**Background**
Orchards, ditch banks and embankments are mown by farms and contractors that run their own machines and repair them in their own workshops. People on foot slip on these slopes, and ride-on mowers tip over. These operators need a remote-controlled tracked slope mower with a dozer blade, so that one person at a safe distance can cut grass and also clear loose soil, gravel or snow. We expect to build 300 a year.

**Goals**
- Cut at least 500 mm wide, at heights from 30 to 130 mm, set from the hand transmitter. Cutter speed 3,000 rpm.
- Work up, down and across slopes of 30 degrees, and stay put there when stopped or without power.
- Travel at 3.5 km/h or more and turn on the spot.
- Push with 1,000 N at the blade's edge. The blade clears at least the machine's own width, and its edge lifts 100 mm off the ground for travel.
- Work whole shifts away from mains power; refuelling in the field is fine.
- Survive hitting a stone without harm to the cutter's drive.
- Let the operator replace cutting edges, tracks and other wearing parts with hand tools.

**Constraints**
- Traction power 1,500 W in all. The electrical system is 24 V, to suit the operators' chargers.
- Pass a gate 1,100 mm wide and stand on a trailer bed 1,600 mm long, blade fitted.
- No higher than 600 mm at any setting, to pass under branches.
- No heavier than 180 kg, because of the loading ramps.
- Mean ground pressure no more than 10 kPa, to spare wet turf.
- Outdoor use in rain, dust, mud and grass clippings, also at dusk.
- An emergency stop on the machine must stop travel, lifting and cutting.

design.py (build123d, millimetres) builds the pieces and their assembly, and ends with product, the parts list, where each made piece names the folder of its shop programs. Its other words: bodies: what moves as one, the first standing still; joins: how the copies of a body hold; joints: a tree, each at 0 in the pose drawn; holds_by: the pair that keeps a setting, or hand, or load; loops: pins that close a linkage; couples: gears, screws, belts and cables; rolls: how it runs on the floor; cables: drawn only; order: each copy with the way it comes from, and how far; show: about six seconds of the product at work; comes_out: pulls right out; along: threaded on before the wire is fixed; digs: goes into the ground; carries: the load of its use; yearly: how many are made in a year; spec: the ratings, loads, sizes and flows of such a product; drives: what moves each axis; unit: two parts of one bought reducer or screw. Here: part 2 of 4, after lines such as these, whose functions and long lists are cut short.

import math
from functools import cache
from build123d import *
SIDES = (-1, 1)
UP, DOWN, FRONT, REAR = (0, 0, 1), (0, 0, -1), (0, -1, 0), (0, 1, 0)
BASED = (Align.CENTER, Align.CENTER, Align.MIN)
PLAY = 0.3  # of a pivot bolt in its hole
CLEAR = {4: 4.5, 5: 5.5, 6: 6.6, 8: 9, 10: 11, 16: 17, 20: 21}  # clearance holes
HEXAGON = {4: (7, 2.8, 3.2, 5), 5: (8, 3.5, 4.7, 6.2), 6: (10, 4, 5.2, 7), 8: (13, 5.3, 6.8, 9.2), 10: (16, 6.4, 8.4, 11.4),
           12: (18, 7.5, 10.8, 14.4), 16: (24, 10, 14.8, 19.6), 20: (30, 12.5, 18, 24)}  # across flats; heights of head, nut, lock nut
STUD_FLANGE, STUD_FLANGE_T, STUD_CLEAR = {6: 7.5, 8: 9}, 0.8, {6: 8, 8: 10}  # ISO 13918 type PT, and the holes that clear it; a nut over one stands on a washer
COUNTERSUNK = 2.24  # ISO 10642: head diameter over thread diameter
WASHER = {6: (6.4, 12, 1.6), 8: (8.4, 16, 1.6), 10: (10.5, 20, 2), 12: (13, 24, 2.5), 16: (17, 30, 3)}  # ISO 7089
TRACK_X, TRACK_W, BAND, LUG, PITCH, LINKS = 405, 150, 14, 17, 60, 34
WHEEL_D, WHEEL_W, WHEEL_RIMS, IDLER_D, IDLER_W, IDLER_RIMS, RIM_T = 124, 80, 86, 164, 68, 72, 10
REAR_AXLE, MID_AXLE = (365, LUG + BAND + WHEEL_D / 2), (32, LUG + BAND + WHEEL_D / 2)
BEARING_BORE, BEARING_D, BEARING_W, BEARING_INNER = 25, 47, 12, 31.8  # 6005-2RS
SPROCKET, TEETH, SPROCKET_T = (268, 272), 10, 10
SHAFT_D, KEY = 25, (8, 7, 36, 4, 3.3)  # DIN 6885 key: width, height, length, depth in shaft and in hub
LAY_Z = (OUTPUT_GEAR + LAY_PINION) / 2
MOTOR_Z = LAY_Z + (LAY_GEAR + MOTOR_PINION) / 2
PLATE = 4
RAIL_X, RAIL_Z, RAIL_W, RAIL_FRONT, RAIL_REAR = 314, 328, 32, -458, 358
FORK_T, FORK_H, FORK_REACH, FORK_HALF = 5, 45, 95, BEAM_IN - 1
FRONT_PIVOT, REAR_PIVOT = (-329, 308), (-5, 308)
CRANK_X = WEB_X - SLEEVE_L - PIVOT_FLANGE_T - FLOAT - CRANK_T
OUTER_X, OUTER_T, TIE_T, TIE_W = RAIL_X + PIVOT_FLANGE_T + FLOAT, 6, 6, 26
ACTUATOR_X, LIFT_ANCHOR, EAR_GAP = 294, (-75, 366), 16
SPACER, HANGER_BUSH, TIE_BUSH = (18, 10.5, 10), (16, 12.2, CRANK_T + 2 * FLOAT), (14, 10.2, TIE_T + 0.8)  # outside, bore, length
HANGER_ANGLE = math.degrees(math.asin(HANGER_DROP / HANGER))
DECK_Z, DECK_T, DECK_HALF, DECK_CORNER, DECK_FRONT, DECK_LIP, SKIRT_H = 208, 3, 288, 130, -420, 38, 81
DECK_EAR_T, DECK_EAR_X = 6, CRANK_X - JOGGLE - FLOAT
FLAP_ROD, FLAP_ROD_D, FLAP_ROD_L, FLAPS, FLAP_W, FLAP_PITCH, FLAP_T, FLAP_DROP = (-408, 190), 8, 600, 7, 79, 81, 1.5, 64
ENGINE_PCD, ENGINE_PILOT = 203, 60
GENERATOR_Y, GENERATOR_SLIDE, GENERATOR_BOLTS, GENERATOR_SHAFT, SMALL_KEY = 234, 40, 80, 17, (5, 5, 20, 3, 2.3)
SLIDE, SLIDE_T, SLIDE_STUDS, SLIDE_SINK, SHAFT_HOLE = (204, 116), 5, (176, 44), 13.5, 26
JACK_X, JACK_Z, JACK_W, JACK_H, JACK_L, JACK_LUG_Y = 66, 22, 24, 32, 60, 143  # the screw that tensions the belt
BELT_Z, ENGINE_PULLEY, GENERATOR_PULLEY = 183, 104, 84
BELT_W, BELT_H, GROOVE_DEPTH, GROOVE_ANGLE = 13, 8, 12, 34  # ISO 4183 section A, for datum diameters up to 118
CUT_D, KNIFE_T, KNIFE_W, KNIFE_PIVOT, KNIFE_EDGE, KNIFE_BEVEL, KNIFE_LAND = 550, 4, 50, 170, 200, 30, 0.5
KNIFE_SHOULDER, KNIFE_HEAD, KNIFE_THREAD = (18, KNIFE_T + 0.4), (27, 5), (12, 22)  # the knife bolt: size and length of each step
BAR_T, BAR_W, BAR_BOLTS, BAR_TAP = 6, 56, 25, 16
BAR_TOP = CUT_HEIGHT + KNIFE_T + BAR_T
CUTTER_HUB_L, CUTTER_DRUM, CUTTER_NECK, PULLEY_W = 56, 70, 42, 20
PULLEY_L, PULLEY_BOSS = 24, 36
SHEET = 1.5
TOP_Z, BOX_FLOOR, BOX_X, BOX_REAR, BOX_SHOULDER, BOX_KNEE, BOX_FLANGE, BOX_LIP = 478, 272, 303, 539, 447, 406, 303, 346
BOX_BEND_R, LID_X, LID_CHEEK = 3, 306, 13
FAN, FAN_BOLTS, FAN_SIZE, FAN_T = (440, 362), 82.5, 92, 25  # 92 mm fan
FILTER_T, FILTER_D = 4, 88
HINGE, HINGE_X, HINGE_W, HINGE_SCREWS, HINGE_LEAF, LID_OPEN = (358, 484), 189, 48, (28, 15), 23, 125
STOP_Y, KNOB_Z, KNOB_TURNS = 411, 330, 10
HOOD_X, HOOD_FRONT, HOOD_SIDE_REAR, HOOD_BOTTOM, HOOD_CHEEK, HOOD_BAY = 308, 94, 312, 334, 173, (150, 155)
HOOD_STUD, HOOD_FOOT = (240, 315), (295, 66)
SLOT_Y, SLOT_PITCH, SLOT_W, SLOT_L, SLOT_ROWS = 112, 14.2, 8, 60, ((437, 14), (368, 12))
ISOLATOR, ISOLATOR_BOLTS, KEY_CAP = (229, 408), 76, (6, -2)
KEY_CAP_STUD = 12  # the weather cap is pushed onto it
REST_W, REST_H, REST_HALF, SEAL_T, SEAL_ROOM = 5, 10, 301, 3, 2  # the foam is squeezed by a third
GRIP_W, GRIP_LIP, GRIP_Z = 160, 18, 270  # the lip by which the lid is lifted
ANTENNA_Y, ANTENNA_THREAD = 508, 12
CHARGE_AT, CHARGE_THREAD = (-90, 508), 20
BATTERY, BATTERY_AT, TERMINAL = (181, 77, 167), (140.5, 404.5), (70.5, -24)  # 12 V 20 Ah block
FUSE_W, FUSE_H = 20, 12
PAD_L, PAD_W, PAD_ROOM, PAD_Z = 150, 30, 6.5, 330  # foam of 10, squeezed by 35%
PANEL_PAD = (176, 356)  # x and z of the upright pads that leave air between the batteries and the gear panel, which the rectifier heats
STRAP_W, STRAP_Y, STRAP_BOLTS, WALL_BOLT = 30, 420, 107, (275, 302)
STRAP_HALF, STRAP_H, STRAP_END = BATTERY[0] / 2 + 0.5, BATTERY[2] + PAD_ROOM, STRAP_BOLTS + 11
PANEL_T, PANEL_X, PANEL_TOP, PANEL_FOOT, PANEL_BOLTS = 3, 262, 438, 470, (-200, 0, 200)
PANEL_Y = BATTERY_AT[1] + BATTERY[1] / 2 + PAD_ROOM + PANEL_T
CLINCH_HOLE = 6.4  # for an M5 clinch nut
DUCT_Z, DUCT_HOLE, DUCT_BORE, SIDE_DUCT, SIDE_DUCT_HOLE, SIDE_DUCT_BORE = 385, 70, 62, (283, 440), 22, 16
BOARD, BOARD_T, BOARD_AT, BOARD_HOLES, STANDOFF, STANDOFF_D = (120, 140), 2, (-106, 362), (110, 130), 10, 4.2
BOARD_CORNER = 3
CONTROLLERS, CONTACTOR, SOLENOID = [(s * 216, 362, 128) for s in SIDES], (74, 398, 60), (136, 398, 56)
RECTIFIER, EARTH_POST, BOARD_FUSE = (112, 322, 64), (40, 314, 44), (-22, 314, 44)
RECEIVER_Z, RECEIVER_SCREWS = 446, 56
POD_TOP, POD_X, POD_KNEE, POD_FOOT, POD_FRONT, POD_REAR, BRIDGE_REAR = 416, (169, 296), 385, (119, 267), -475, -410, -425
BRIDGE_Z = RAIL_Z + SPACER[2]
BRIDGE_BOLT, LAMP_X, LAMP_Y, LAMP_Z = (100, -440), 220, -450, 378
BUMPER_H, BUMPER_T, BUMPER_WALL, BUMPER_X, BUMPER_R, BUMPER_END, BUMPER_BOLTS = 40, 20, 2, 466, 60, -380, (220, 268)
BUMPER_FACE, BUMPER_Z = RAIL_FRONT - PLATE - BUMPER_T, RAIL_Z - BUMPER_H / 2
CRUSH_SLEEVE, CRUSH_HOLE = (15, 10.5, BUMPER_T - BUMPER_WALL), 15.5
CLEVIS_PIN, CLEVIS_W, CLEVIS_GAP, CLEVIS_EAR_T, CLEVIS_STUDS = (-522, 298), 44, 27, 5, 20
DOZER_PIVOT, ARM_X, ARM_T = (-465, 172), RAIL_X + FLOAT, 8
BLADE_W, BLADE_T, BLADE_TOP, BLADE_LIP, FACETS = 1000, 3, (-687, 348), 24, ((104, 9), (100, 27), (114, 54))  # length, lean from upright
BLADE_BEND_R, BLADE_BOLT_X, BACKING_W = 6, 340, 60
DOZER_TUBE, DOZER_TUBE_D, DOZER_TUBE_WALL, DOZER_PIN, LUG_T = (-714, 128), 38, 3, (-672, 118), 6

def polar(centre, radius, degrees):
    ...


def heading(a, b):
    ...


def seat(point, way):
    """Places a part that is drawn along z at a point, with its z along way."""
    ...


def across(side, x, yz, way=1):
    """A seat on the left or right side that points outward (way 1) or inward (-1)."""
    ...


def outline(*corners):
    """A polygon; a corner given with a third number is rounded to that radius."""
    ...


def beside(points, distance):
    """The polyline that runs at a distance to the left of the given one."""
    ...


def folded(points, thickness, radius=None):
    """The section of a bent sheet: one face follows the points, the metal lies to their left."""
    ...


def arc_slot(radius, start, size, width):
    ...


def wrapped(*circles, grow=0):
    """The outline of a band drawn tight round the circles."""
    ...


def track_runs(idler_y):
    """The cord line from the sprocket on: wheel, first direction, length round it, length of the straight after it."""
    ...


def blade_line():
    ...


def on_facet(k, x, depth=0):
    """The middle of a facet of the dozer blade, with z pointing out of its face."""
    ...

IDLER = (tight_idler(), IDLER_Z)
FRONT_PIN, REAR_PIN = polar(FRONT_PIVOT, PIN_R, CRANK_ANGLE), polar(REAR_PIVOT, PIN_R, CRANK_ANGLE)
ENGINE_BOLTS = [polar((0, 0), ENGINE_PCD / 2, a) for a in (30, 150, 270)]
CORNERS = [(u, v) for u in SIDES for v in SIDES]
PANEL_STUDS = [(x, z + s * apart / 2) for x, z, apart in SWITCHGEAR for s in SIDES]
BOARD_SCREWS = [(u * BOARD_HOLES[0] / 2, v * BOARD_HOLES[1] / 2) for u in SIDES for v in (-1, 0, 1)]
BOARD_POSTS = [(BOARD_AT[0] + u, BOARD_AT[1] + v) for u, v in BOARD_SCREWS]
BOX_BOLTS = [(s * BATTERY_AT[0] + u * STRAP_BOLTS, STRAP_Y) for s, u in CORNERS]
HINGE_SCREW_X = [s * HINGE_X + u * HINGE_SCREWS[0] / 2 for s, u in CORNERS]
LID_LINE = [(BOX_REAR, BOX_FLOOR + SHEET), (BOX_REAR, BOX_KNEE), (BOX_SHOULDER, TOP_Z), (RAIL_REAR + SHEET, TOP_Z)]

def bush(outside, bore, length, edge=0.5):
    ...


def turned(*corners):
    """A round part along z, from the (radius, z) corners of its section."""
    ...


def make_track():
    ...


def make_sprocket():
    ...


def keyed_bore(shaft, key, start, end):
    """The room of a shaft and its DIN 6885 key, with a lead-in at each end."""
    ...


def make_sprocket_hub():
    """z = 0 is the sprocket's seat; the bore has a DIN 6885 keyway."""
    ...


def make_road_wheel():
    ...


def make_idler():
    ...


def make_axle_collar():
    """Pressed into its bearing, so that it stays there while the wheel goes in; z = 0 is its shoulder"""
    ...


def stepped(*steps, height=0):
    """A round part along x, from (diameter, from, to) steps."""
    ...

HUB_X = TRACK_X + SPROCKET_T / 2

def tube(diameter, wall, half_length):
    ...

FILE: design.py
def make_jack_lug():
    """Stands on the deck; the jack screw bears on its face at y = 0"""
    with BuildPart() as part:
        with BuildSketch(Plane.XZ):
            add(outline((-JACK_W, 0), (JACK_W, 0), (JACK_W / 2, JACK_H, 6), (-JACK_W / 2, JACK_H, 6)))
        extrude(amount=DECK_EAR_T)
    return part.part


def v_groove(diameter, z, depth=GROOVE_DEPTH):
    """The corners of a groove for an A-section belt, from below."""
    root = BELT_W / 2 - depth * math.tan(math.radians(GROOVE_ANGLE / 2))
    return [(diameter / 2, z - BELT_W / 2), (diameter / 2 - depth, z - root), (diameter / 2 - depth, z + root), (diameter / 2, z + BELT_W / 2)]


def make_cutter_hub():
    """Blade carrier and engine pulley in one; its drum runs in the belt guard's floor. z = 0 is the cutter bar's seat"""
    belt, drum, neck, rim = BELT_Z - BAR_TOP, CUTTER_DRUM / 2, CUTTER_NECK / 2, ENGINE_PULLEY / 2
    with BuildPart() as part:
        with BuildSketch(Plane.XZ):
            Polygon((0, 0), (drum, 0), (drum, belt - PULLEY_W / 2), (rim, belt - PULLEY_W / 2),
                    *v_groove(ENGINE_PULLEY, belt), (rim, belt + PULLEY_W / 2), (neck, belt + PULLEY_W / 2), (neck, CUTTER_HUB_L), (0, CUTTER_HUB_L), align=None)
        revolve(axis=Axis.Z)
        add(keyed_bore(SHAFT_D, KEY, 0, CUTTER_HUB_L), mode=Mode.SUBTRACT)
        tapped = turned((0, 0), (4, 0), (4, BAR_TAP), (3.4, BAR_TAP), (3.4, BAR_TAP + 3), (0, BAR_TAP + 5))  # M8, blind
        with GridLocations(2 * BAR_BOLTS, 0, 2, 1):
            add(tapped, mode=Mode.SUBTRACT)
    return part.part


def make_generator_pulley():
    """z = 0 is the middle of its groove"""
    rim, top = GENERATOR_PULLEY / 2, PULLEY_L - PULLEY_W / 2
    with BuildPart() as part:
        with BuildSketch(Plane.XZ):
            Polygon((0, -PULLEY_W / 2), (rim, -PULLEY_W / 2), *v_groove(GENERATOR_PULLEY, 0), (rim, PULLEY_W / 2), (PULLEY_BOSS / 2, PULLEY_W / 2), (PULLEY_BOSS / 2, top), (0, top), align=None)
        revolve(axis=Axis.Z)
        add(keyed_bore(GENERATOR_SHAFT, SMALL_KEY, -PULLEY_W / 2, top), mode=Mode.SUBTRACT)
    return part.part


def make_belt():
    path = wrapped((0, 0, ENGINE_PULLEY / 2), (0, GENERATOR_Y, GENERATOR_PULLEY / 2)).wires()[0]
    with BuildPart() as part:
        with BuildSketch(Plane(path @ 0, (path % 0).cross(Vector(UP)), -(path % 0))):
            add(outline(*v_groove(0, 0, BELT_H)))
        sweep(path=path)
    return part.part


def make_cutter_bar():
    """z = 0 is its underside"""
    with BuildPart() as part:
        with BuildSketch():
            SlotCenterToCenter(2 * KNIFE_PIVOT, BAR_W)
            Circle(10.5 / 2, mode=Mode.SUBTRACT)
            with GridLocations(2 * BAR_BOLTS, 0, 2, 1):
                Circle(8.4 / 2, mode=Mode.SUBTRACT)
            with GridLocations(2 * KNIFE_PIVOT, 0, 2, 1):
                Circle((KNIFE_THREAD[0] + PLAY) / 2, mode=Mode.SUBTRACT)
        extrude(amount=BAR_T)
    return part.part


KNIFE_TIP = round(math.sqrt((CUT_D / 2) ** 2 - (KNIFE_W / 2) ** 2))


def make_knife():
    """Drawn about the cutter's axis: a ground edge leads, a raised wing trails. It swings back on its bolt when it strikes"""
    half, wing = KNIFE_W / 2, KNIFE_TIP - 62
    with BuildPart() as part:
        with BuildSketch():
            add(outline((KNIFE_PIVOT, -half), (KNIFE_TIP, -half), (KNIFE_TIP, 0), (KNIFE_TIP - 4, 4), (wing - 2, 4, 4), (wing - 24, half, 10), (KNIFE_PIVOT, half)))
            with Locations((KNIFE_PIVOT, 0)):
                Circle(half)
                Circle((KNIFE_SHOULDER[0] + PLAY) / 2, mode=Mode.SUBTRACT)
        extrude(amount=KNIFE_T)
        with BuildSketch(Plane.YZ.offset(wing + 4)):
            add(folded([(0, 0), (12, 0), polar((12, 0), 24, 25)], KNIFE_T, 3 * KNIFE_T))
        extrude(amount=KNIFE_TIP - wing - 8)
        with BuildSketch(Plane.YZ.offset(KNIFE_EDGE)):
            Polygon((-half, KNIFE_LAND), polar((-half, KNIFE_LAND), 10, KNIFE_BEVEL), (-half, 10), align=None)
        extrude(amount=CUT_D / 2, mode=Mode.SUBTRACT)
    return part.part


def make_knife_bolt():
    """Bought. Its nut draws the shoulder, at z = 0, against the bar, and the knife stays free"""
    with BuildPart() as part:
        Cylinder(KNIFE_THREAD[0] / 2, KNIFE_THREAD[1], align=BASED)
        with Locations(seat((0, 0, 0), DOWN)):
            Cylinder(KNIFE_SHOULDER[0] / 2, KNIFE_SHOULDER[1], align=BASED)
        add(seat((0, 0, -KNIFE_SHOULDER[1]), DOWN) * hexagon(*KNIFE_HEAD))
    return part.part


# ---------------------------------------------------------------- engine and generator (bought): origin on the shaft at the mounting face

CYLINDER_X, CYLINDER_Z, SHROUD_Z, SHROUD_TOP = 28, 114, 140, 210


def make_engine_block():
    with BuildPart() as part:
        with BuildSketch():
            Circle(90)
            for bolt in ENGINE_BOLTS:
                add(wrapped((0, 0, 40), (*bolt, 13)))
        extrude(amount=20)
        with Locations((0, 0, -6)):
            Cylinder(ENGINE_PILOT / 2, 6, align=BASED)
        with BuildSketch(Plane.XY.offset(20)):
            RectangleRounded(170, 172, 62)
        extrude(amount=SHROUD_Z - 26)
        with Locations((0, 0, SHROUD_Z - 6)):
            Cylinder(108, 6, align=BASED)
        with BuildSketch(Plane.XZ.offset(60)):  # barrel and its fins
            with Locations((CYLINDER_X - 8, 98)):
                RectangleRounded(84, 64, 20)
        extrude(amount=204)
        for y in range(112, 260, 10):
            with BuildSketch(Plane.XZ.offset(y)):
                with Locations((CYLINDER_X - 14, 94)):
                    RectangleRounded(124, 88, 12)
            extrude(amount=3)
        with BuildSketch(Plane.XZ.offset(264)):  # head
            with Locations((CYLINDER_X, CYLINDER_Z)):
                RectangleRounded(90, 82, 12)
            with Locations((CYLINDER_X - 48, CYLINDER_Z - 16)):
                RectangleRounded(52, 60, 8)
        extrude(amount=28)
        with Locations((CYLINDER_X - 14, -236, 96)):  # ports
            Cylinder(17, 132, rotation=(0, 90, 0))
        with Locations((-68, 96, 44)):  # starter motor
            Cylinder(28, SHROUD_Z - 48, align=BASED)
        with Locations(seat((-68, 120, 70), REAR)):
            Cylinder(4, 14, align=BASED)
        with Locations((-104, 40, 38), (56, 104, 83)):  # seats of oil filler and tank
            Box(64, 56, 12, align=BASED)
        with Locations((0, 0, -6)):
            Cylinder(30.1 / 2, SHROUD_Z + 6, align=BASED, mode=Mode.SUBTRACT)
        with Locations((0, 0, 30)):
            Cylinder(64, 90, align=BASED, mode=Mode.SUBTRACT)
        with Locations(ENGINE_BOLTS):
            Cylinder(8 / 2, 20, align=BASED, mode=Mode.SUBTRACT)
    return part.part


CRANK_END, CRANK_SHOULDER = BAR_TOP + 1 - DECK_Z, BAR_TOP + CUTTER_HUB_L - DECK_Z


def make_crankshaft():
    with BuildPart() as part:
        with BuildSketch(Plane.XZ):
            Polygon((0, CRANK_END), (SHAFT_D / 2 - 0.01, CRANK_END), (SHAFT_D / 2 - 0.01, CRANK_SHOULDER), (15, CRANK_SHOULDER), (15, 30.2), (54, 30.2), (54, 119.8), (15, 119.8),
                    (15, 146), (88, 146), (88, 176), (24, 176), (24, 204), (0, 204), align=None)
        revolve(axis=Axis.Z)
        with Locations((0, 0, 176)), PolarLocations(68, 16):  # cooling fan
            Box(38, 3, 22, rotation=(0, 0, 25), align=BASED)
        with BuildSketch(Plane.YZ.offset(SHAFT_D / 2 - KEY[3])):
            with Locations((0, (CRANK_END + CRANK_SHOULDER) / 2)):
                SlotOverall(KEY[2], KEY[0], rotation=90)
        extrude(amount=KEY[1], mode=Mode.SUBTRACT)
        with Locations((0, 0, CRANK_END)):
            Cylinder(10 / 2, 30, align=BASED, mode=Mode.SUBTRACT)
    return part.part


def make_engine_shroud():
    brow, slope = -112, 9
    nose = Plane((0, brow, SHROUD_TOP), (1, 0, 0), (0, *polar((0, 0), 1, 90 + slope)))
    with BuildPart() as part:
        with BuildSketch(Plane.XY.offset(SHROUD_Z)):
            add(wrapped((0, 0, 118), (-54, -232, 28), (54, -232, 28)))
        extrude(amount=100)
        with BuildSketch(Plane.YZ):
            add(outline((130, SHROUD_Z), (130, SHROUD_TOP), (brow, SHROUD_TOP, 120), polar((brow, SHROUD_TOP), 170, 180 + slope), (-280, SHROUD_Z + 16), (-135, SHROUD_Z + 12, 30), (-105, SHROUD_Z, 30)))
        extrude(amount=130, both=True, mode=Mode.INTERSECT)
        fillet([e for e in part.edges() if min(v.Z for v in e.vertices()) > SHROUD_Z + 30 and e.bounding_box().size.Y > 1
                or e.bounding_box().max.Y < -255 and e.bounding_box().min.Z > SHROUD_Z + 30], 9)
        with BuildSketch(nose.offset(-2)):  # raised panel with two chevrons
            add(outline((-82, -4), (-44, -134, 8), (44, -134, 8), (82, -4)))
        with BuildSketch(nose.offset(4)):
            add(outline((-72, -8), (-37, -127, 5), (37, -127, 5), (72, -8)))
        loft()
        for wing, back, tip in ((48, -44, -118), (58, -12, -72)):
            with BuildSketch(nose.offset(3)):
                Polygon((-wing, back), (0, tip), (wing, back), (0, tip + 30), align=None)
            with BuildSketch(nose.offset(7)):
                Polygon((8 - wing, back - 8), (0, tip + 10), (wing - 8, back - 8), (0, tip + 20), align=None)
            loft()
        with Locations([(s * (94 + y * 0.02), y, SHROUD_TOP) for s in SIDES for y in (-76, -87, -98)]):
            Box(20, 5, 10, mode=Mode.SUBTRACT)
        with Locations((0, 0, SHROUD_Z)):
            Cylinder(96, 62, align=BASED, mode=Mode.SUBTRACT)
            Cylinder(76, 80, align=BASED, mode=Mode.SUBTRACT)
    return part.part


def make_recoil_starter():
    """z = 0 is the shroud's top."""
    with BuildPart() as part:
        with BuildSketch(Plane.XZ):
            add(outline((94, 0), (102, 0), (102, 5), (98, 6), (79, 42, 7), (0, 42), (0, 38), (75, 38, 4)))
        revolve(axis=Axis.Z)
        with Locations([Rot(0, 0, 60 * k + 9.5 * j) * Pos(88, 0, z) for k in range(6) for j in range(-2, 3) for z in (10, 17, 24, 31)]):
            Box(40, 11, 5, mode=Mode.SUBTRACT)
        with BuildSketch(*[Plane.XZ.rotated((0, 0, 60 * k + 30)) for k in range(6)]):  # ribs between the fields of slots
            Polygon((96, 5), (101, 5), (84, 37), (80, 37), align=None)
        extrude(amount=5, both=True)
        with BuildSketch(Plane.XY.offset(36)):
            with PolarLocations(0, 5, 270), PolarLocations(0, 7, 9, 54, endpoint=True):
                Polygon((38, -1.7), (70, -4), (70, 4), (38, 1.7), align=None)
        extrude(amount=8, mode=Mode.SUBTRACT)
        with Locations((0, 0, 42)):
            Cone(34, 31, 2, align=BASED)
        with PolarLocations(104, 3, 30):  # feet with their screws
            Cylinder(8, 6, align=BASED)
            with Locations((0, 0, 6)):
                Cylinder(5.5, 5, align=BASED)
        with PolarLocations(104, 3, 90):  # spare feet, for another direction of the rope
            Cylinder(8, 5, align=BASED)
            with Locations((2, 0, 0)):
                Cylinder(3, 5, align=BASED, mode=Mode.SUBTRACT)
        with Locations(seat((-58, 62, 22), (-0.64, 0.7, 0.33))):  # rope guide and grip
            Cone(13, 6, 34, align=BASED)
            with Locations((0, 0, 34)):
                Cone(5, 9, 36, align=BASED)
            with Locations((0, 0, 72)):
                Cylinder(8, 56, rotation=(90, 0, 0))
    return part.part


def make_air_cleaner():
    plan = ((147, -100, 31), (121, -250, 27), (146, -188, 34))
    with BuildPart() as part:
        with BuildSketch(Plane.XY.offset(135)):
            add(wrapped(*plan))
        extrude(amount=66)
        fillet(part.faces().sort_by(Axis.Z)[-1].edges(), 14)
        with BuildSketch(Plane.XY.offset(156)):
            add(wrapped(*plan, grow=2))
        extrude(amount=4)
        with BuildSketch(Plane.XY.offset(201)):  # wing nut
            with Locations((146, -160)):
                Circle(13)
                SlotOverall(42, 9, rotation=-15)
        extrude(amount=12)
    return part.part


def make_carburettor():
    with BuildPart() as part:
        with Locations((80, -236, 96)):
            Box(58, 44, 36, align=(Align.MIN, Align.CENTER, Align.CENTER))
        fillet(part.edges().filter_by(Axis.X), 6)
        with Locations((109, -244, 56)):
            Cylinder(22, 24, align=BASED)
            Cylinder(5, 14)
        with Locations((124, -236, 112)):
            Cylinder(17, 23, align=BASED)
        with Locations((104, -260, 104)):
            Box(44, 6, 5)
    return part.part


def make_muffler():
    with BuildPart() as part:
        with Locations((-121, -193, 92)):
            Box(78, 130, 92)
        fillet(part.edges(), 13)
        with BuildSketch(Plane.YZ.offset(-121)), Locations((-193, 92)):  # the seam of its two shells
            RectangleRounded(134, 96, 15)
        extrude(amount=1, both=True)
        with Locations((-68, -236, 96)):
            Cylinder(15, 32, rotation=(0, 90, 0))
        with Locations(seat((-108, -258, 74), FRONT)):
            Cylinder(13, 4, align=BASED)
            Hole(10, 30)
    return part.part


def make_valve_cover():
    with BuildPart() as part:
        with BuildSketch(Plane.XZ.offset(292)):
            with Locations((CYLINDER_X, CYLINDER_Z)):
                RectangleRounded(88, 80, 10)
        extrude(amount=4)
        with BuildSketch(Plane.XZ.offset(296)):
            with Locations((CYLINDER_X, CYLINDER_Z)):
                RectangleRounded(76, 68, 20)
        extrude(amount=22)
        fillet(part.faces().sort_by(Axis.Y)[0].edges(), 5)
        with BuildSketch(Plane.XZ.offset(318)):
            with Locations((CYLINDER_X, CYLINDER_Z)):
                add(outline((-31, -27, 14), (31, -27, 14), (31, 27, 10), (-31, 8, 8)))
        extrude(amount=4)
        with BuildSketch(Plane.XZ.offset(296)):
            with Locations((CYLINDER_X, CYLINDER_Z)), GridLocations(76, 68, 2, 2):
                RegularPolygon(5, 6)
        extrude(amount=6)
    return part.part


def make_plug_cap():
    with BuildPart() as part:
        with Locations(seat((-30, -292, 112), FRONT)):
            Cylinder(9, 26, align=BASED)
        with Locations(seat((-33, -312, 104), (0.3, 0.1, 0.95))):
            Cylinder(6.5, 52, align=BASED)
    return part.part


def make_oil_filler():
    with BuildPart() as part:
        with Locations(seat((-116, 46, 40), (-0.18, 0, 0.98))):
            Cylinder(10, 128, align=BASED)
            with BuildSketch(Plane((-116, 46, 40), z_dir=(-0.18, 0, 0.98)).offset(124)):
                Circle(19)
                with PolarLocations(19, 12):
                    Circle(2)
        extrude(amount=18)
        split(bisect_by=Plane.XY.offset(50))
    return part.part


def make_fuel_tank():
    """1.2 litres, behind the shroud."""
    with BuildPart() as part:
        with BuildSketch(Plane.XY.offset(95)):
            add(outline((-30, 122, 8), (72, 100, 40), (112, 50, 8), (148, 56, 20), (148, 160, 40), (-30, 160, 20)))
        extrude(amount=100)
        fillet(part.faces().sort_by(Axis.Z)[-1].edges(), 6)
        with BuildSketch(Plane.XY.offset(195)):
            with Locations((105, 124)):
                Circle(29)
                with PolarLocations(29, 10):
                    Circle(3)
        extrude(amount=25)
        with Locations((105, 124, 220)):
            Box(44, 9, 6)
        with Locations((0, 0, SHROUD_Z - 1)):
            Cylinder(120, 70, align=BASED, mode=Mode.SUBTRACT)
    return part.part


PULLEY_TOP = BELT_Z + PULLEY_L - PULLEY_W / 2 - DECK_Z - SLIDE_T


def make_generator():
    with BuildPart() as part:
        with BuildSketch():
            RectangleRounded(102, 102, 12)
        extrude(amount=16)
        with BuildSketch(Plane.XY.offset(16)):
            Circle(48)
            with PolarLocations(49, 24, 7.5):
                Rectangle(8, 4)
        extrude(amount=92)
        with Locations((0, 0, 108)):
            Cylinder(12, 8, align=BASED)
        Cylinder(22.1 / 2, 100, align=BASED, mode=Mode.SUBTRACT)
        with Locations((0, 0, 20)):
            Cylinder(31, 70, align=BASED, mode=Mode.SUBTRACT)
        with GridLocations(GENERATOR_BOLTS, GENERATOR_BOLTS, 2, 2):
            Cylinder(6 / 2, 16, align=BASED, mode=Mode.SUBTRACT)
    return part.part


def make_generator_rotor():
    end, r = PULLEY_TOP - PULLEY_L + 1, GENERATOR_SHAFT / 2 - 0.01
    with BuildPart() as part:
        with BuildSketch(Plane.XZ):
            Polygon((3, end), (r, end), (r, PULLEY_TOP), (11, PULLEY_TOP), (11, 20.2), (30.5, 20.2), (30.5, 89.8), (11, 89.8), (11, 99), (0, 99), (0, end + 20), (3, end + 20), align=None)
        revolve(axis=Axis.Z)
        with BuildSketch(Plane.YZ.offset(GENERATOR_SHAFT / 2 - SMALL_KEY[3])):
            with Locations((0, (end + PULLEY_TOP) / 2)):
                SlotOverall(SMALL_KEY[2], SMALL_KEY[0], rotation=90)
        extrude(amount=SMALL_KEY[1], mode=Mode.SUBTRACT)
    return part.part


# ---------------------------------------------------------------- box, lid and hood

BOX_IN, BOX_BACK, BOX_INSIDE_X = (RAIL_REAR + SHEET, BOX_FLOOR + SHEET), BOX_REAR - SHEET, BOX_X - SHEET


def make_box_shell():
    """Rear lip, floor, front wall and the flange that carries the hood."""
    top = TOP_Z - SHEET
    with BuildPart() as part:
        with BuildSketch(Plane.YZ):
            add(folded([(BOX_BACK - SHEET, BOX_LIP), (BOX_BACK - SHEET, BOX_IN[1]), BOX_IN, (BOX_IN[0], top), (BOX_FLANGE, top)], SHEET, BOX_BEND_R))
        extrude(amount=BOX_X, both=True)
        with BuildSketch(Plane.XY.offset(BOX_FLOOR)):
            with Locations(BOX_BOLTS):
                Circle(CLEAR[8] / 2)
            with Locations([(x, PANEL_FOOT) for x in PANEL_BOLTS]):
                Circle(CLEAR[5] / 2)
            with Locations([(s * 280, 510) for s in SIDES]):  # drains
                Circle(4)
            with Locations((0, ANTENNA_Y)):
                Circle((ANTENNA_THREAD + 0.5) / 2)
            with Locations(CHARGE_AT):
                Circle((CHARGE_THREAD + 0.5) / 2)
        extrude(amount=SHEET, mode=Mode.SUBTRACT)
        with BuildSketch(Plane.XZ.offset(-BOX_IN[0])):
            with Locations([(s * WALL_BOLT[0], WALL_BOLT[1]) for s in SIDES]):
                Circle(CLEAR[8] / 2)
            with Locations((0, DUCT_Z)):
                Circle(DUCT_HOLE / 2)
            with Locations([(s * SIDE_DUCT[0], SIDE_DUCT[1]) for s in SIDES]):
                Circle(SIDE_DUCT_HOLE / 2)
            with Locations([(s * RECEIVER_SCREWS / 2, RECEIVER_Z) for s in SIDES]):
                Circle(CLEAR[4] / 2)
        extrude(amount=SHEET, mode=Mode.SUBTRACT)
        with BuildSketch(Plane.XY.offset(top)):
            with Locations([(x, HINGE[0] - HINGE_SCREWS[1]) for x in HINGE_SCREW_X]):
                Circle(6 / 2)
        extrude(amount=-SHEET, mode=Mode.SUBTRACT)
        with Locations(seat((0, BOX_BACK, KNOB_Z), REAR)):
            Hole(10.5 / 2, SHEET)
    return part.part


def make_lid_rest():
    """A ledge for the lid's seal, welded tight along the wall: rain from the hinge gap runs off at its ends"""
    with BuildPart() as part:
        Box(2 * REST_HALF, REST_W, REST_H)
    return part.part


def make_lid_seal():
    """Bought. Drawn at its free height, into the lid; z = 0 is its adhesive side"""
    with BuildPart() as part:
        Box(2 * REST_HALF, REST_W, SEAL_T, align=BASED)
    return part.part


def make_box_side():
    (_, _), knee, shoulder, _ = beside(LID_LINE, SHEET + 0.5)[0]
    with BuildPart() as part:
        with BuildSketch(Plane.YZ):
            add(outline((*BOX_IN, BOX_BEND_R), (BOX_BACK - SHEET, BOX_IN[1], BOX_BEND_R), (BOX_BACK - SHEET, knee[1] + 1, 4), (shoulder[0] - 1, TOP_Z - SHEET, 4), (BOX_IN[0], TOP_Z - SHEET)))
            with Locations(FAN):
                with GridLocations(FAN_BOLTS, FAN_BOLTS, 2, 2):
                    Circle(CLEAR[4] / 2, mode=Mode.SUBTRACT)
                for radius in (20, 31, 42):
                    web = math.degrees(6 / radius)
                    with PolarLocations(0, 3, 90):
                        add(arc_slot(radius, web, 120 - 2 * web, 6), mode=Mode.SUBTRACT)
                with PolarLocations(8, 3, 30):
                    Circle(4.5, mode=Mode.SUBTRACT)
        extrude(amount=SHEET)
    return part.part


def make_lid():
    with BuildPart() as part:
        with BuildSketch(Plane.YZ):
            add(folded(LID_LINE, SHEET))
        extrude(amount=LID_X, both=True)
        with BuildSketch(Plane.YZ):
            add(folded([(BOX_REAR + GRIP_LIP, GRIP_Z), (BOX_REAR, GRIP_Z), (BOX_REAR, GRIP_Z + 10)], SHEET))
        extrude(amount=GRIP_W / 2, both=True)
        with BuildSketch(Plane.XY.offset(TOP_Z)):
            with Locations((0, STOP_Y)):
                Circle(22.5 / 2)  # IEC 60947-5-1 panel hole
            with Locations([(x, HINGE[0] + HINGE_SCREWS[1]) for x in HINGE_SCREW_X]):
                Circle(CLEAR[4] / 2)
        extrude(amount=-SHEET, mode=Mode.SUBTRACT)
        with Locations(seat((0, BOX_REAR, KNOB_Z), REAR)):
            Hole(CLEAR[8] / 2, SHEET)
    return part.part


def make_lid_cheek():
    """The lip that laps over the box's side."""
    with BuildPart() as part:
        with BuildSketch(Plane.YZ):
            outer, inner = beside(LID_LINE, SHEET)[0], beside(LID_LINE, LID_CHEEK)[0]
            add(outline(outer[0], (*outer[1], SHEET), (*outer[2], SHEET), outer[3], inner[3], (*inner[2], SHEET), (*inner[1], SHEET), inner[0]))
        extrude(amount=SHEET)
    return part.part


def make_hood():
    fold, bay_x, bay_y = 2 * SHEET, *HOOD_BAY
    edge, front, below, cheek = HOOD_X - fold, HOOD_FRONT + fold, TOP_Z - fold - 2, HOOD_X - SHEET - 0.5
    with BuildPart() as part:
        with BuildSketch(Plane.XY.offset(TOP_Z)):
            add(outline((0, bay_y), (bay_x, bay_y, 18), (bay_x, front + 4, 20), (HOOD_CHEEK, front + 4), (HOOD_CHEEK, front), (edge, front), (edge, RAIL_REAR - 1, 22), (0, RAIL_REAR - 1)))
            with Locations(HOOD_STUD):
                Circle(STUD_CLEAR[6] / 2, mode=Mode.SUBTRACT)
            with Locations([(x, HINGE[0] - HINGE_SCREWS[1]) for x in HINGE_SCREW_X[2:]]):
                Circle(CLEAR[4] / 2, mode=Mode.SUBTRACT)
        extrude(amount=-SHEET)
        with BuildSketch(Plane.XZ.offset(-HOOD_SIDE_REAR)):  # side
            add(folded([(HOOD_X, below - 2), (HOOD_X, TOP_Z), (edge - 4, TOP_Z)], SHEET))
        extrude(amount=HOOD_SIDE_REAR - front - 1)
        with BuildSketch(Plane.YZ.offset(HOOD_X)):
            add(outline((HOOD_FRONT, below), (HOOD_FRONT, RAIL_Z + 1), (282, RAIL_Z + 1, 4), (282, 398, 4), (HOOD_SIDE_REAR, 398, 4), (HOOD_SIDE_REAR, below)))
            with Locations([(SLOT_Y + k * SLOT_PITCH, z) for z, count in SLOT_ROWS for k in range(count)]):
                SlotOverall(SLOT_L, SLOT_W, rotation=90, mode=Mode.SUBTRACT)
        extrude(amount=-SHEET)
        with BuildSketch(Plane.YZ.offset(HOOD_CHEEK)):  # cheek and its foot
            add(folded([(front + 3, TOP_Z), (HOOD_FRONT, TOP_Z), (HOOD_FRONT, below - 2)], SHEET))
        extrude(amount=edge - HOOD_CHEEK - 1)
        with BuildSketch(Plane.XZ.offset(-HOOD_FRONT)):
            add(outline((HOOD_CHEEK, below), (HOOD_CHEEK, HOOD_BOTTOM, 12), (cheek, HOOD_BOTTOM), (cheek, below)))
        extrude(amount=-SHEET)
        with BuildSketch(Plane.YZ.offset(cheek)):
            add(folded([(HOOD_FOOT[1] - 11, RAIL_Z), (HOOD_FRONT + SHEET, RAIL_Z), (HOOD_FRONT + SHEET, HOOD_BOTTOM + 2)], SHEET))
        extrude(amount=-22)
        with Locations((*HOOD_FOOT, RAIL_Z + SHEET)):
            Hole(CLEAR[8] / 2, SHEET)
        mirror(about=Plane.YZ)
        with Locations(Plane.XZ.offset(-HOOD_FRONT)), Locations(ISOLATOR):
            Hole(27 / 2, SHEET)
            with GridLocations(ISOLATOR_BOLTS, 0, 2, 1):
                Hole(CLEAR[6] / 2, SHEET)
    return part.part


def make_gear_panel():
    """Stands behind the batteries and carries the switchgear"""
    with BuildPart() as part:
        with BuildSketch(Plane.YZ):
            add(folded([(PANEL_Y - PANEL_T, PANEL_TOP), (PANEL_Y - PANEL_T, BOX_IN[1]), (PANEL_FOOT + 10, BOX_IN[1])], PANEL_T))
        extrude(amount=PANEL_X, both=True)
        with BuildSketch(Plane.XZ.offset(-PANEL_Y)):
            with Locations((0, DUCT_Z)):
                Circle(DUCT_HOLE / 2)
            with Locations(PANEL_STUDS):
                Circle(4 / 2)
            with Locations(BOARD_POSTS):
                Circle(STANDOFF_D / 2)
            with Locations(BOARD_AT):
                RectangleRounded(BOARD_HOLES[0] - 24, BOARD_HOLES[1] - 24, 10)
        extrude(amount=PANEL_T, mode=Mode.SUBTRACT)
        with Locations([(x, PANEL_FOOT, BOX_IN[1] + PANEL_T) for x in PANEL_BOLTS]):
            Hole(CLINCH_HOLE / 2, PANEL_T)
    return part.part


def make_battery_strap():
    """z = 0 is the box's floor"""
    half, top, end = STRAP_HALF, STRAP_H, STRAP_END
    with BuildPart() as part:
        with BuildSketch(Plane.XZ):
            add(folded([(-end, 0), (-half, 0), (-half, top), (half, top), (half, 0), (end, 0)], SHEET))
        extrude(amount=STRAP_W / 2, both=True)
        with Locations([(s * STRAP_BOLTS, 0, SHEET) for s in SIDES]):
            Hole(CLEAR[8] / 2, SHEET)
    return part.part


def make_relay_board():
    with BuildPart() as part:
        with BuildSketch():
            RectangleRounded(*BOARD, BOARD_CORNER)
            with Locations(BOARD_SCREWS):
                Circle(3.2 / 2, mode=Mode.SUBTRACT)
        extrude(amount=BOARD_T)
    return part.part


# ---------------------------------------------------------------- lamps, bumper and dozer

def pod_line():
    """The underside of the lamp bridge, from left to right."""
    half = [(POD_FOOT[0], BRIDGE_Z), (POD_X[0], POD_TOP - SHEET), (POD_X[1], POD_TOP - SHEET)]
    return [(-x, z) for x, z in half[::-1]] + half


def make_lamp_bridge():
    with BuildPart() as part:
        with BuildSketch(Plane.XZ.offset(-POD_REAR)):
            add(folded(pod_line(), SHEET))
        extrude(amount=POD_REAR - POD_FRONT)
        with BuildSketch(Plane.XY.offset(BRIDGE_Z)):
            with Locations((0, POD_REAR)):
                RectangleRounded(2 * POD_FOOT[0] - 12, 2 * (POD_REAR - BRIDGE_REAR), 8)
            with Locations([(s * BRIDGE_BOLT[0], BRIDGE_BOLT[1]) for s in SIDES]):
                Circle(CLEAR[8] / 2)
        extrude(amount=SHEET, mode=Mode.SUBTRACT)
    return part.part


def make_lamp_grille():
    """Drawn for the right pod; y = 0 is its middle plane. Its lower edge stands on the bumper."""
    with BuildPart() as part:
        with BuildSketch(Plane.XZ):
            add(outline((POD_FOOT[0] - 1, BRIDGE_Z), (POD_FOOT[0] + 9, RAIL_Z), (POD_FOOT[1], RAIL_Z), (POD_X[1], POD_KNEE, 4), (POD_X[1], POD_TOP, 2), (POD_X[0] - 1, POD_TOP, 4)))
            for k in range(5):
                inner, outer = 170 - 6 * k, 268 - 4.5 * k
                with Locations(((inner + outer) / 2, 391 - 10 * k)):
                    SlotOverall(outer - inner, 6, mode=Mode.SUBTRACT)
        extrude(amount=SHEET / 2, both=True)
    return part.part

def make_bumper():
    """z = 0 is its middle."""
    front = BUMPER_FACE + BUMPER_T / 2
    with BuildPart() as part:
        with BuildLine():
            FilletPolyline((-BUMPER_X, BUMPER_END), (-BUMPER_X, front), (BUMPER_X, front), (BUMPER_X, BUMPER_END), radius=BUMPER_R)
        with BuildSketch(Plane((-BUMPER_X, BUMPER_END, 0), (1, 0, 0), FRONT)):
            RectangleRounded(BUMPER_T, BUMPER_H, 2 * BUMPER_WALL)
            RectangleRounded(BUMPER_T - 2 * BUMPER_WALL, BUMPER_H - 2 * BUMPER_WALL, BUMPER_WALL, mode=Mode.SUBTRACT)
        sweep()
        with Locations([seat((s * x, BUMPER_FACE, 0), FRONT) for s in SIDES for x in BUMPER_BOLTS]):
            Hole(CLEAR[10] / 2, BUMPER_T)
            with Locations((0, 0, -BUMPER_T / 2)):  # the rear wall lets the crush sleeves in
                Cylinder(CRUSH_HOLE / 2, BUMPER_T, align=(Align.CENTER, Align.CENTER, Align.MAX), mode=Mode.SUBTRACT)
        with Locations([seat((s * CLEVIS_STUDS / 2, BUMPER_FACE, 0), FRONT) for s in SIDES]):
            Hole(STUD_CLEAR[8] / 2, BUMPER_T)
    return part.part


def make_crush_sleeve():
    return bush(*CRUSH_SLEEVE)


def make_bumper_cap():
    """Bought; y = 0 is the tube's end."""
    with BuildPart() as part:
        with BuildSketch(Plane.XZ.offset(-3)):
            RectangleRounded(BUMPER_T + 6, BUMPER_H + 6, 3)
        extrude(amount=27)
        with BuildSketch(Plane.XZ):
            RectangleRounded(BUMPER_T, BUMPER_H, 2 * BUMPER_WALL)
        extrude(amount=24, mode=Mode.SUBTRACT)
    return part.part


def make_clevis_saddle():
    """Hooks over the bumper."""
    with BuildPart() as part:
        with BuildSketch(Plane.YZ):
            add(folded([(BUMPER_FACE, RAIL_Z - BUMPER_H - 4), (BUMPER_FACE, RAIL_Z), (RAIL_FRONT - PLATE, RAIL_Z)], PLATE))
        extrude(amount=CLEVIS_W / 2, both=True)
    return part.part


def make_clevis_ear():
    """The origin is the pin."""
    foot = BUMPER_FACE - PLATE - CLEVIS_PIN[0]
    with BuildPart() as part:
        with BuildSketch(Plane.YZ):
            add(outline((foot, -13), (foot, RAIL_Z - PLATE - CLEVIS_PIN[1]), (-13, 10, 12), (-13, -13, 12)))
            Circle((10 + PLAY) / 2, mode=Mode.SUBTRACT)
        extrude(amount=CLEVIS_EAR_T)
    return part.part


def make_dozer_blade():
    with BuildPart() as part:
        with BuildSketch(Plane.YZ):
            add(folded([polar(BLADE_TOP, BLADE_LIP, -FACETS[0][1]), *blade_line()], BLADE_T, BLADE_BEND_R))
        extrude(amount=BLADE_W / 2, both=True)
        with Locations([on_facet(k, s * BLADE_BOLT_X) for k in range(3) for s in SIDES]):
            Hole(CLEAR[10] / 2, BLADE_T + 1)
    return part.part


def backing_line(depth):
    """The blade's line at a depth behind its face, stopping short of lip and edge."""
    top, upper, lower, edge = beside(blade_line(), depth)[0]
    return [polar(top, 14, heading(top, upper)), upper, lower, polar(edge, 24, heading(edge, lower))]


def make_backing_strap():
    """Welded to an arm; the blade is bolted to it. x = 0 is the line of its holes."""
    with BuildPart() as part:
        with BuildSketch(Plane.YZ):
            add(folded(backing_line(BLADE_T), PLATE, 2 * BLADE_T))
        extrude(amount=BACKING_W / 2, both=True)
        with Locations([on_facet(k, 0, BLADE_T) for k in range(3)]):
            Hole(CLEAR[10] / 2, PLATE + 1)
    return part.part


def make_dozer_arm():
    top, upper, lower, toe = backing_line(BLADE_T + PLATE)
    hug, boss = 2 * BLADE_T + PLATE, 24
    with BuildPart() as part:
        with BuildSketch(Plane.YZ):
            add(outline(top, (*upper, hug), (*lower, hug), toe, polar(toe, 6, -FACETS[2][1]), (-700, 100, 30), (-620, DOZER_PIVOT[1] - boss - 4, 30), (DOZER_PIVOT[0], DOZER_PIVOT[1] - boss),
                        (DOZER_PIVOT[0], DOZER_PIVOT[1] + boss), (-655, DOZER_PIVOT[1] + boss, 30), (-644, 340, 5), (-658, 340, 5), (-660, top[1] - 4)))
            with Locations(DOZER_PIVOT):
                Circle(boss)
                Circle((HANGER_BUSH[0] + PLAY) / 2, mode=Mode.SUBTRACT)
        extrude(amount=ARM_T)
    return part.part


def make_dozer_tube():
    return tube(DOZER_TUBE_D, DOZER_TUBE_WALL, ARM_X)


def make_dozer_lug():
    """Threaded on the tube, which is the origin"""
    pin = (DOZER_PIN[0] - DOZER_TUBE[0], DOZER_PIN[1] - DOZER_TUBE[1])
    with BuildPart() as part:
        with BuildSketch(Plane.YZ):
            add(wrapped((0, 0, DOZER_TUBE_D / 2 + 8), (*pin, 15)))
            Circle((DOZER_TUBE_D + 0.3) / 2, mode=Mode.SUBTRACT)
            with Locations(pin):
                Circle((10 + PLAY) / 2, mode=Mode.SUBTRACT)
        extrude(amount=LUG_T)
    return part.part


# ---------------------------------------------------------------- bought fittings and switchgear

def make_lamp():
    """The origin is the middle of its housing; its foot is tapped M8."""
    foot = RAIL_Z - LAMP_Z
    with BuildPart() as part:
        Box(110, 30, 50)
        fillet(part.edges().filter_by(Axis.Y), 6)
        with Locations((0, 21, 0)), GridLocations(9, 0, 11, 1):
            Box(3, 12, 44)
        with Locations((0, -15, 0)):
            Box(102, 8, 42, mode=Mode.SUBTRACT)
        with Locations((0, BRIDGE_BOLT[1] - LAMP_Y, foot)):
            Box(30, 22, -foot - 22, align=BASED)
            Cylinder(8 / 2, 18, align=BASED, mode=Mode.SUBTRACT)
    return part.part


def make_lamp_reflector():
    """Eighteen LEDs in their cups."""
    with BuildPart() as part:
        with Locations((0, -14, 0)):
            Box(102, 6, 42)
        with Locations(Plane.XZ.offset(17)), GridLocations(16, 13.5, 6, 3):
            Cone(2, 6.3, 4, align=(Align.CENTER, Align.CENTER, Align.MAX), mode=Mode.SUBTRACT)
    return part.part


def hinge_leaf(way, knuckles):
    """One leaf of the friction hinge; the origin is on its pin."""
    depth, step = HINGE[1] - TOP_Z, HINGE_W / 5
    with BuildPart() as part:
        with BuildSketch():
            with Locations((0, way * (HINGE_LEAF + 6) / 2)):
                RectangleRounded(HINGE_W, HINGE_LEAF - 6, 3)
        extrude(amount=-depth)
        for k in knuckles:
            with BuildSketch(Plane.YZ.offset(k * step)):
                Circle(5.5)
                with Locations((way * 4, -depth / 2 + 0.25)):
                    Rectangle(8, depth - 0.5)
            extrude(amount=step / 2 - 0.1, both=True)
        with Locations([(s * HINGE_SCREWS[0] / 2, way * HINGE_SCREWS[1]) for s in SIDES]):
            CounterSinkHole(CLEAR[4] / 2, 9 / 2, depth, 90)
    return part.part


def make_hinge_base():
    with BuildPart() as part:
        add(hinge_leaf(-1, (-2, 0, 2)))
        add(stepped((5, -HINGE_W / 2 + 1, HINGE_W / 2 - 1)))
        with BuildSketch(Plane.YZ):  # the ridge that stops the open lid
            Polygon(polar((0, 0), 4, LID_OPEN), polar((0, 0), 10, LID_OPEN), (-10, -1), (-4, -1), align=None)
        extrude(amount=HINGE_W / 10 - 0.1, both=True)
    return part.part


def make_hinge_leaf():
    with BuildPart() as part:
        add(hinge_leaf(1, (-1, 1)))
        add(stepped((5.05, -HINGE_W / 2, HINGE_W / 2)), mode=Mode.SUBTRACT)
    return part.part


def make_stop_collar():
    """The stop switch's head; z = 0 is the lid's top."""
    with BuildPart() as part:
        with BuildSketch(Plane.XZ):
            Polygon((0, -16), (11, -16), (11, 0), (30, 0), (30, 2), (15, 2), (14, 8), (8.05, 8), (8.05, -4), (0, -4), align=None)
        revolve(axis=Axis.Z)
    return part.part


def make_stop_button():
    with BuildPart() as part:
        with BuildSketch(Plane.XZ):
            add(outline((0, 0), (8, 0), (8, 12), (17, 12), (20, 17, 2), (20, 24, 3), (0, 26)))
        revolve(axis=Axis.Z)
    return part.part


def make_stop_contacts():
    """Its ring screws on the head's barrel and clamps the lid; z = 0 is the lid's underside."""
    with BuildPart() as part:
        with BuildSketch():
            RegularPolygon(16, 8, rotation=22.5)
        extrude(amount=-16)
        with Locations((0, 0, -29)):
            Box(36, 28, 26)
        with Locations((0, 0, -15)):
            Cylinder(11, 15, align=BASED, mode=Mode.SUBTRACT)
    return part.part


def make_isolator():
    """Sits behind the hood's cheek; z = 0 is the cheek's back, z points forward."""
    with BuildPart() as part:
        with BuildSketch():
            add(wrapped((-ISOLATOR_BOLTS / 2, 0, 9), (0, 0, 24)))
            add(wrapped((0, 0, 24), (ISOLATOR_BOLTS / 2, 0, 9)))
            with GridLocations(ISOLATOR_BOLTS, 0, 2, 1):
                Circle(CLEAR[6] / 2, mode=Mode.SUBTRACT)
        extrude(amount=-5)
        with Locations((0, 0, -36)):
            Cylinder(23, 31, align=BASED)
        with Locations([(0, s * 12, -50) for s in SIDES]):
            Cylinder(4, 14, align=BASED)
        Cylinder(13, 26, align=BASED)
        with Locations((0, 0, 2)):
            Cylinder(6.05, 24, align=BASED, mode=Mode.SUBTRACT)
    return part.part


def make_isolator_key():
    with BuildPart() as part:
        with Locations((0, 0, 2.1)):
            Cylinder(6, 30, align=BASED)
        with BuildSketch(Plane.XY.offset(27)):
            add(wrapped((0, 0, 15), (-15, 54, 5), (-15, 2, 4)))
        extrude(amount=12)
        with Locations((*KEY_CAP, 39)):
            Cylinder(KEY_CAP_STUD / 2, 5, align=BASED)
    return part.part


def make_isolator_cap():
    with BuildPart() as part:
        with Locations((*KEY_CAP, 39)):
            Cylinder(18, 7, align=BASED)
            Cylinder(KEY_CAP_STUD / 2 - 0.05, 5.2, align=BASED, mode=Mode.SUBTRACT)
        fillet(part.faces().sort_by(Axis.Z)[-1].edges(), 2)
        with Locations((*KEY_CAP, 46)):
            Cone(7, 5, 2, align=BASED)
    return part.part


def make_lid_knob():
    """Star knob, DIN 6336; z = 0 is the face that bears on the lid."""
    with BuildPart() as part:
        with BuildSketch(Plane.XY.offset(13)):
            Circle(20)
            with PolarLocations(22, 7):
                Circle(5.5, mode=Mode.SUBTRACT)
        extrude(amount=12)
        Cylinder(7, 13, align=BASED)
        with Locations((0, 0, -12)):
            Cylinder(4, 12, align=BASED)
    return part.part


def make_fan():
    with BuildPart() as part:
        with BuildSketch():
            RectangleRounded(FAN_SIZE, FAN_SIZE, 6)
            Circle(44.5, mode=Mode.SUBTRACT)
            with GridLocations(FAN_BOLTS, FAN_BOLTS, 2, 2):
                Circle(CLEAR[4] / 2, mode=Mode.SUBTRACT)
        extrude(amount=FAN_T)
        with Locations((0, 0, 2)):
            Cylinder(16, FAN_T - 2, align=BASED)
        with Locations((0, 0, FAN_T - 1.5)), PolarLocations(30, 4, 45):
            Box(32, 4, 3)
        with Locations((0, 0, 11)), PolarLocations(28, 7):
            Box(27, 20, 1.5, rotation=(40, 0, 0))
    return part.part


def make_filter_frame():
    """Lies between grille and fan; z = 0 is the grille's side"""
    with BuildPart() as part:
        with BuildSketch():
            RectangleRounded(FAN_SIZE, FAN_SIZE, 6)
            Circle(FILTER_D / 2, mode=Mode.SUBTRACT)
            with GridLocations(FAN_BOLTS, FAN_BOLTS, 2, 2):
                Circle(CLEAR[4] / 2, mode=Mode.SUBTRACT)
        extrude(amount=FILTER_T)
        with Locations((0, 0, FILTER_T - 1)), PolarLocations(0, 4, 0, 180):
            Box(FILTER_D + 2, 2, 1, align=BASED)
    return part.part


def make_filter_mat():
    return pin(FILTER_D, FILTER_T - 1)


def make_battery():
    with BuildPart() as part:
        Box(*BATTERY, align=BASED)
        fillet(part.edges(), 3)
        with Locations([(s * TERMINAL[0], TERMINAL[1], BATTERY[2]) for s in SIDES]):
            Cylinder(7, 8, align=BASED)
            Cylinder(3, 16, mode=Mode.SUBTRACT)
    return part.part


def make_battery_pad():
    """Drawn squeezed, and a little into the battery; z = 0 is its adhesive side"""
    with BuildPart() as part:
        Box(PAD_L, PAD_W, PAD_ROOM + 0.4, align=BASED)
    return part.part


def make_battery_fuse():
    """A terminal fuse that screws on a battery's pole"""
    with BuildPart() as part:
        Box(FUSE_W, FUSE_W, FUSE_H, align=BASED)
        fillet(part.edges().filter_by(Axis.Z), 4)
        with Locations((0, 0, -10)):
            Cylinder(3, FUSE_H + 13, align=BASED)
    return part.part


def make_fuse_cap():
    """Pushed over the fuse's live stud; z = 0 is the fuse's top"""
    with BuildPart() as part:
        Cone(FUSE_W / 2, FUSE_W / 2 - 3, 4.5, align=BASED)
        Cylinder(2.9, 3.2, align=BASED, mode=Mode.SUBTRACT)
    return part.part


def switchgear(apart, width, *features):
    """A unit for the gear panel on a foot with two screw holes; y points out of the panel.
    A feature is ("block", x, z, width, height, depth) or ("round", x, z, diameter, depth)."""
    with BuildPart() as part:
        with BuildSketch(Plane.XZ):
            RectangleRounded(width, apart + 12, 4)
            with GridLocations(0, apart, 1, 2):
                Circle(CLEAR[4] / 2, mode=Mode.SUBTRACT)
        extrude(amount=-3)
        for kind, x, z, *size, depth in features:
            with BuildSketch(Plane.XZ):
                with Locations((x, z)):
                    RectangleRounded(*size, 1) if kind == "block" else Circle(size[0] / 2)
            extrude(amount=-depth)
    return part.part


def make_motor_controller():
    return switchgear(CONTROLLERS[0][2], 84, ("block", 0, 0, 84, 112, 30), *[("block", s * x, 0, 3, 112, 37) for s in SIDES for x in (24, 32, 40)],
                      ("round", 0, 46, 8, 48), ("round", 0, -46, 8, 48), ("block", 0, 16, 26, 24, 62), ("block", 0, -20, 20, 14, 48))


def make_contactor():
    return switchgear(CONTACTOR[2], 24, ("round", 0, 0, 46, 36), ("round", 0, 12, 8, 48), ("round", 0, -12, 8, 48))


def make_starter_solenoid():
    return switchgear(SOLENOID[2], 22, ("round", 0, 0, 38, 24), ("block", 0, 0, 32, 40, 34), ("round", 0, 11, 6, 48), ("round", 0, -11, 6, 48))


def make_rectifier():
    return switchgear(RECTIFIER[2], 76, ("block", 0, 0, 76, 50, 18), *[("block", x, 0, 3, 50, 30) for x in range(-35, 36, 10)], ("block", 0, 0, 20, 40, 48))


def make_earth_post():
    return switchgear(EARTH_POST[2], 24, ("round", 0, 0, 24, 24), ("round", 0, 0, 10, 62))


def make_board_fuse():
    return switchgear(BOARD_FUSE[2], 20, ("block", 0, 0, 20, 30, 24))


def make_charging_socket():
    """Under the box, with its cap on; z = 0 is its seat"""
    return turned((0, -20), (CHARGE_THREAD / 2, -20), (CHARGE_THREAD / 2, 0), (14, 0), (14, 3), (12.5, 3), (12.5, 16), (0, 16))


def make_receiver():
    return switchgear(RECEIVER_SCREWS, 28, ("block", 0, 0, 28, 44, 15))


def make_antenna():
    """The receiver's second antenna, under the box; z = 0 is its seat"""
    with BuildPart() as part:
        with BuildSketch(Plane.XZ):
            add(outline((0, -10), (ANTENNA_THREAD / 2, -10), (ANTENNA_THREAD / 2, 0), (23, 0), (21, 15, 6), (0, 15)))
        revolve(axis=Axis.Z)
    return part.part


def grommet(hole, bore, wall):
    with BuildPart() as part:
        with BuildSketch(Plane.XZ):
            Polygon((bore / 2, -2), (hole / 2 + 2, -2), (hole / 2 + 2, 0), (hole / 2, 0), (hole / 2, wall), (hole / 2 + 1.5, wall), (hole / 2 - 0.5, wall + 2), (bore / 2, wall + 2), align=None)
        revolve(axis=Axis.Z)
    return part.part


# ---------------------------------------------------------------- standard parts

def hexagon(flats, height):
    corner, edge = flats / math.sqrt(3) + 0.01, flats * 0.05
    with BuildPart() as part:
        with BuildSketch():
            RegularPolygon(flats / 2, 6, major_radius=False)
        extrude(amount=height)
        with BuildSketch(Plane.XZ):
            Polygon((0, 0), (corner, 0), (corner, height - edge), (flats / 2 - 0.2, height), (0, height), align=None)
        revolve(axis=Axis.Z, mode=Mode.INTERSECT)
    return part.part


@cache
def bolt(d, length):
    with BuildPart() as part:
        add(hexagon(*HEXAGON[d][:2]))
        with Locations((0, 0, -length)):
            Cylinder(d / 2, length, align=BASED)
    return part.part


@cache
def nut(d, locking=True):
    flats, _, height, over = HEXAGON[d]
    with BuildPart() as part:
        add(hexagon(flats, height))
        if locking:
            with Locations((0, 0, height)):
                Cone(0.47 * flats, 0.4 * flats, over - height, align=BASED)
        Cylinder(d / 2, over, align=BASED, mode=Mode.SUBTRACT)
    return part.part


@cache
def plain_nut(d, flats, height):
    with BuildPart() as part:
        add(hexagon(flats, height))
        Cylinder(d / 2, height, align=BASED, mode=Mode.SUBTRACT)
    return part.part


def make_castle_nut():
    """DIN 935 M16 x 1.5"""
    with BuildPart() as part:
        add(hexagon(HEXAGON[16][0], 13))
        Cylinder(11, 19, align=BASED)
        Cylinder(8, 19, align=BASED, mode=Mode.SUBTRACT)
        with Locations((0, 0, 13)), PolarLocations(0, 3, 0, 180):
            Box(30, 4.5, 6, align=BASED, mode=Mode.SUBTRACT)
    return part.part


@cache
def washer(d):
    bore, outside, thickness = WASHER[d]
    return bush(outside, bore, thickness, 0)


@cache
def pan_screw(d, length):
    head, height = {3: (5.6, 2.4), 4: (8, 3.1), 5: (9.5, 3.7)}[d]
    with BuildPart() as part:
        with BuildSketch(Plane.XZ):
            Polygon((0, -length), (d / 2, -length), (d / 2, 0), (head / 2, 0), (head / 2, 0.45 * height), (0.3 * head, height), (0, height), align=None)
        revolve(axis=Axis.Z)
        with Locations((0, 0, height)), PolarLocations(0, 2, 0, 180):
            Box(0.5 * head, 0.12 * head, height, mode=Mode.SUBTRACT)
    return part.part


@cache
def countersunk_screw(d, length):
    head = COUNTERSUNK * d / 2
    with BuildPart() as part:
        add(turned((0, -length), (d / 2, -length), (d / 2, d / 2 - head), (head, 0), (0, 0)))
        with BuildSketch():
            RegularPolygon(5 * d / 16, 6, major_radius=False)
        extrude(amount=-d / 2, mode=Mode.SUBTRACT)
    return part.part


def make_clinch_nut():
    return turned((2.5, -0.9), (CLINCH_HOLE / 2, -0.9), (CLINCH_HOLE / 2, 0), (4.35, 0), (4.35, 2), (2.5, 2))


@cache
def flanged_stud(d, length):
    return turned((0, 0), (STUD_FLANGE[d] / 2, 0), (STUD_FLANGE[d] / 2, STUD_FLANGE_T), (d / 2, STUD_FLANGE_T), (d / 2, length), (0, length))


def o_ring(bore, cord):
    with BuildPart() as part:
        Torus((bore + cord) / 2, cord / 2)
    return part.part


def key(size):
    """DIN 6885 A; x points away from the shaft, from the keyseat's floor."""
    with BuildPart() as part:
        with BuildSketch(Plane.YZ):
            SlotOverall(size[2], size[0], rotation=90)
        extrude(amount=size[1])
    return part.part


def pin(d, length):
    with BuildPart() as part:
        Cylinder(d / 2, length, align=BASED)
    return part.part


# ---------------------------------------------------------------- places

def actuator_axis(x, anchor, eye):
    return Plane((x, *anchor), (1, 0, 0), (0, *polar((0, 0), 1, heading(anchor, eye))))


AXLES = [(s, axle, width) for s in SIDES for axle, width in ((REAR_AXLE, WHEEL_W), (MID_AXLE, WHEEL_W), (IDLER, IDLER_W))]
BEARING_SEATS = [seat((s * TRACK_X + u * (width / 2 - BEARING_W), *axle), (u, 0, 0)) for s, axle, width in AXLES for u in SIDES]
CLOCKED = Pos(0, *SPROCKET) * Rot(track_runs(IDLER[0])[0][1], 0, 0)  # a tooth stands in a pocket of the track
HUBS = [CLOCKED * Plane((s * HUB_X, 0, 0), UP, (s, 0, 0)).location for s in SIDES]
MOTOR, LAY = (SPROCKET[0], SPROCKET[1] + MOTOR_Z), (SPROCKET[0], SPROCKET[1] + LAY_Z)
LIFT_AXES = [actuator_axis(s * ACTUATOR_X, LIFT_ANCHOR, FRONT_PIN) for s in SIDES]
DOZER_AXIS = actuator_axis(0, CLEVIS_PIN, DOZER_PIN)
HANGING = Rot(-HANGER_ANGLE, 0, 0)
ENGINE, GENERATOR, DECK_UNDER = Pos(0, 0, DECK_Z), Pos(0, GENERATOR_Y, DECK_Z + SLIDE_T), DECK_Z - DECK_T
GENERATOR_SEATS = [seat((u * GENERATOR_BOLTS / 2, GENERATOR_Y + v * GENERATOR_BOLTS / 2, DECK_Z), DOWN) for u, v in CORNERS]
SLIDE_SEATS = [Pos(u * SLIDE_STUDS[0] / 2, GENERATOR_Y + v * SLIDE_STUDS[1] / 2, DECK_Z) for u, v in CORNERS]
PIVOTS = [(s, pivot) for s in SIDES for pivot in (FRONT_PIVOT, REAR_PIVOT)]
SHIMS = (0.25, HANGER_BUSH[2] - WASHER[16][2] - 0.25)  # along a hanger bush
FLAP_X = [(k - (FLAPS - 1) / 2) * FLAP_PITCH for k in range(FLAPS)]
TIE_SEAT = CRANK_X - WASHER[10][2]
TIE_X = TIE_SEAT - (TIE_BUSH[2] + TIE_T) / 2
TENSION_Y = IDLER[0] + FORK_REACH
ISOLATOR_SEAT = Plane((ISOLATOR[0], HOOD_FRONT + SHEET, ISOLATOR[1]), (1, 0, 0), FRONT).location
BOARD_SEAT = Plane((BOARD_AT[0], PANEL_Y - PANEL_T + STANDOFF, BOARD_AT[1]), (-1, 0, 0), REAR)
FAN_SCREWS = [(s, (FAN[0] + u * FAN_BOLTS / 2, FAN[1] + v * FAN_BOLTS / 2)) for s in SIDES for u, v in CORNERS]
FILTER_SEATS = [across(s, BOX_INSIDE_X, FAN, -1) for s in SIDES]  # both fans blow in through their filters; the air leaves by the cable duct, under the hood
REST_SEAT = Pos(0, BOX_IN[0] + REST_W / 2, TOP_Z - SHEET - SEAL_ROOM)
PAD_SEATS = [place for s in SIDES for place in (Plane((s * BATTERY_AT[0], BOX_IN[0], PAD_Z), (1, 0, 0), REAR).location, Pos(s * BATTERY_AT[0], STRAP_Y, BOX_IN[1] + STRAP_H) * Rot(180, 0, 0))]
PANEL_PAD_SEATS = [Plane((s * PANEL_PAD[0], PANEL_Y - PANEL_T, PANEL_PAD[1]), UP, FRONT).location for s in SIDES]
POLE_Y, POLE_Z = BATTERY_AT[1] + TERMINAL[1], BOX_IN[1] + BATTERY[2] + 8
INNER_POLE, OUTER_POLE = BATTERY_AT[0] - TERMINAL[0], BATTERY_AT[0] + TERMINAL[0]
SPACER_SEATS = [across(s, OUTER_X, FRONT_PIN, -1) for s in SIDES] + [Pos(s * BRIDGE_BOLT[0], BRIDGE_BOLT[1], RAIL_Z) for s in SIDES]
GAP = 0.3  # left under the lock nuts of the flap rod


if __name__ == "__main__":
    track, sprocket, hub, road_wheel, idler, collar = make_track(), make_sprocket(), make_sprocket_hub(), make_road_wheel(), make_idler(), make_axle_collar()
    inner_ring, outer_ring = bush(BEARING_INNER, BEARING_BORE, BEARING_W, 0), bush(BEARING_D, BEARING_INNER + 0.2, BEARING_W, 0)
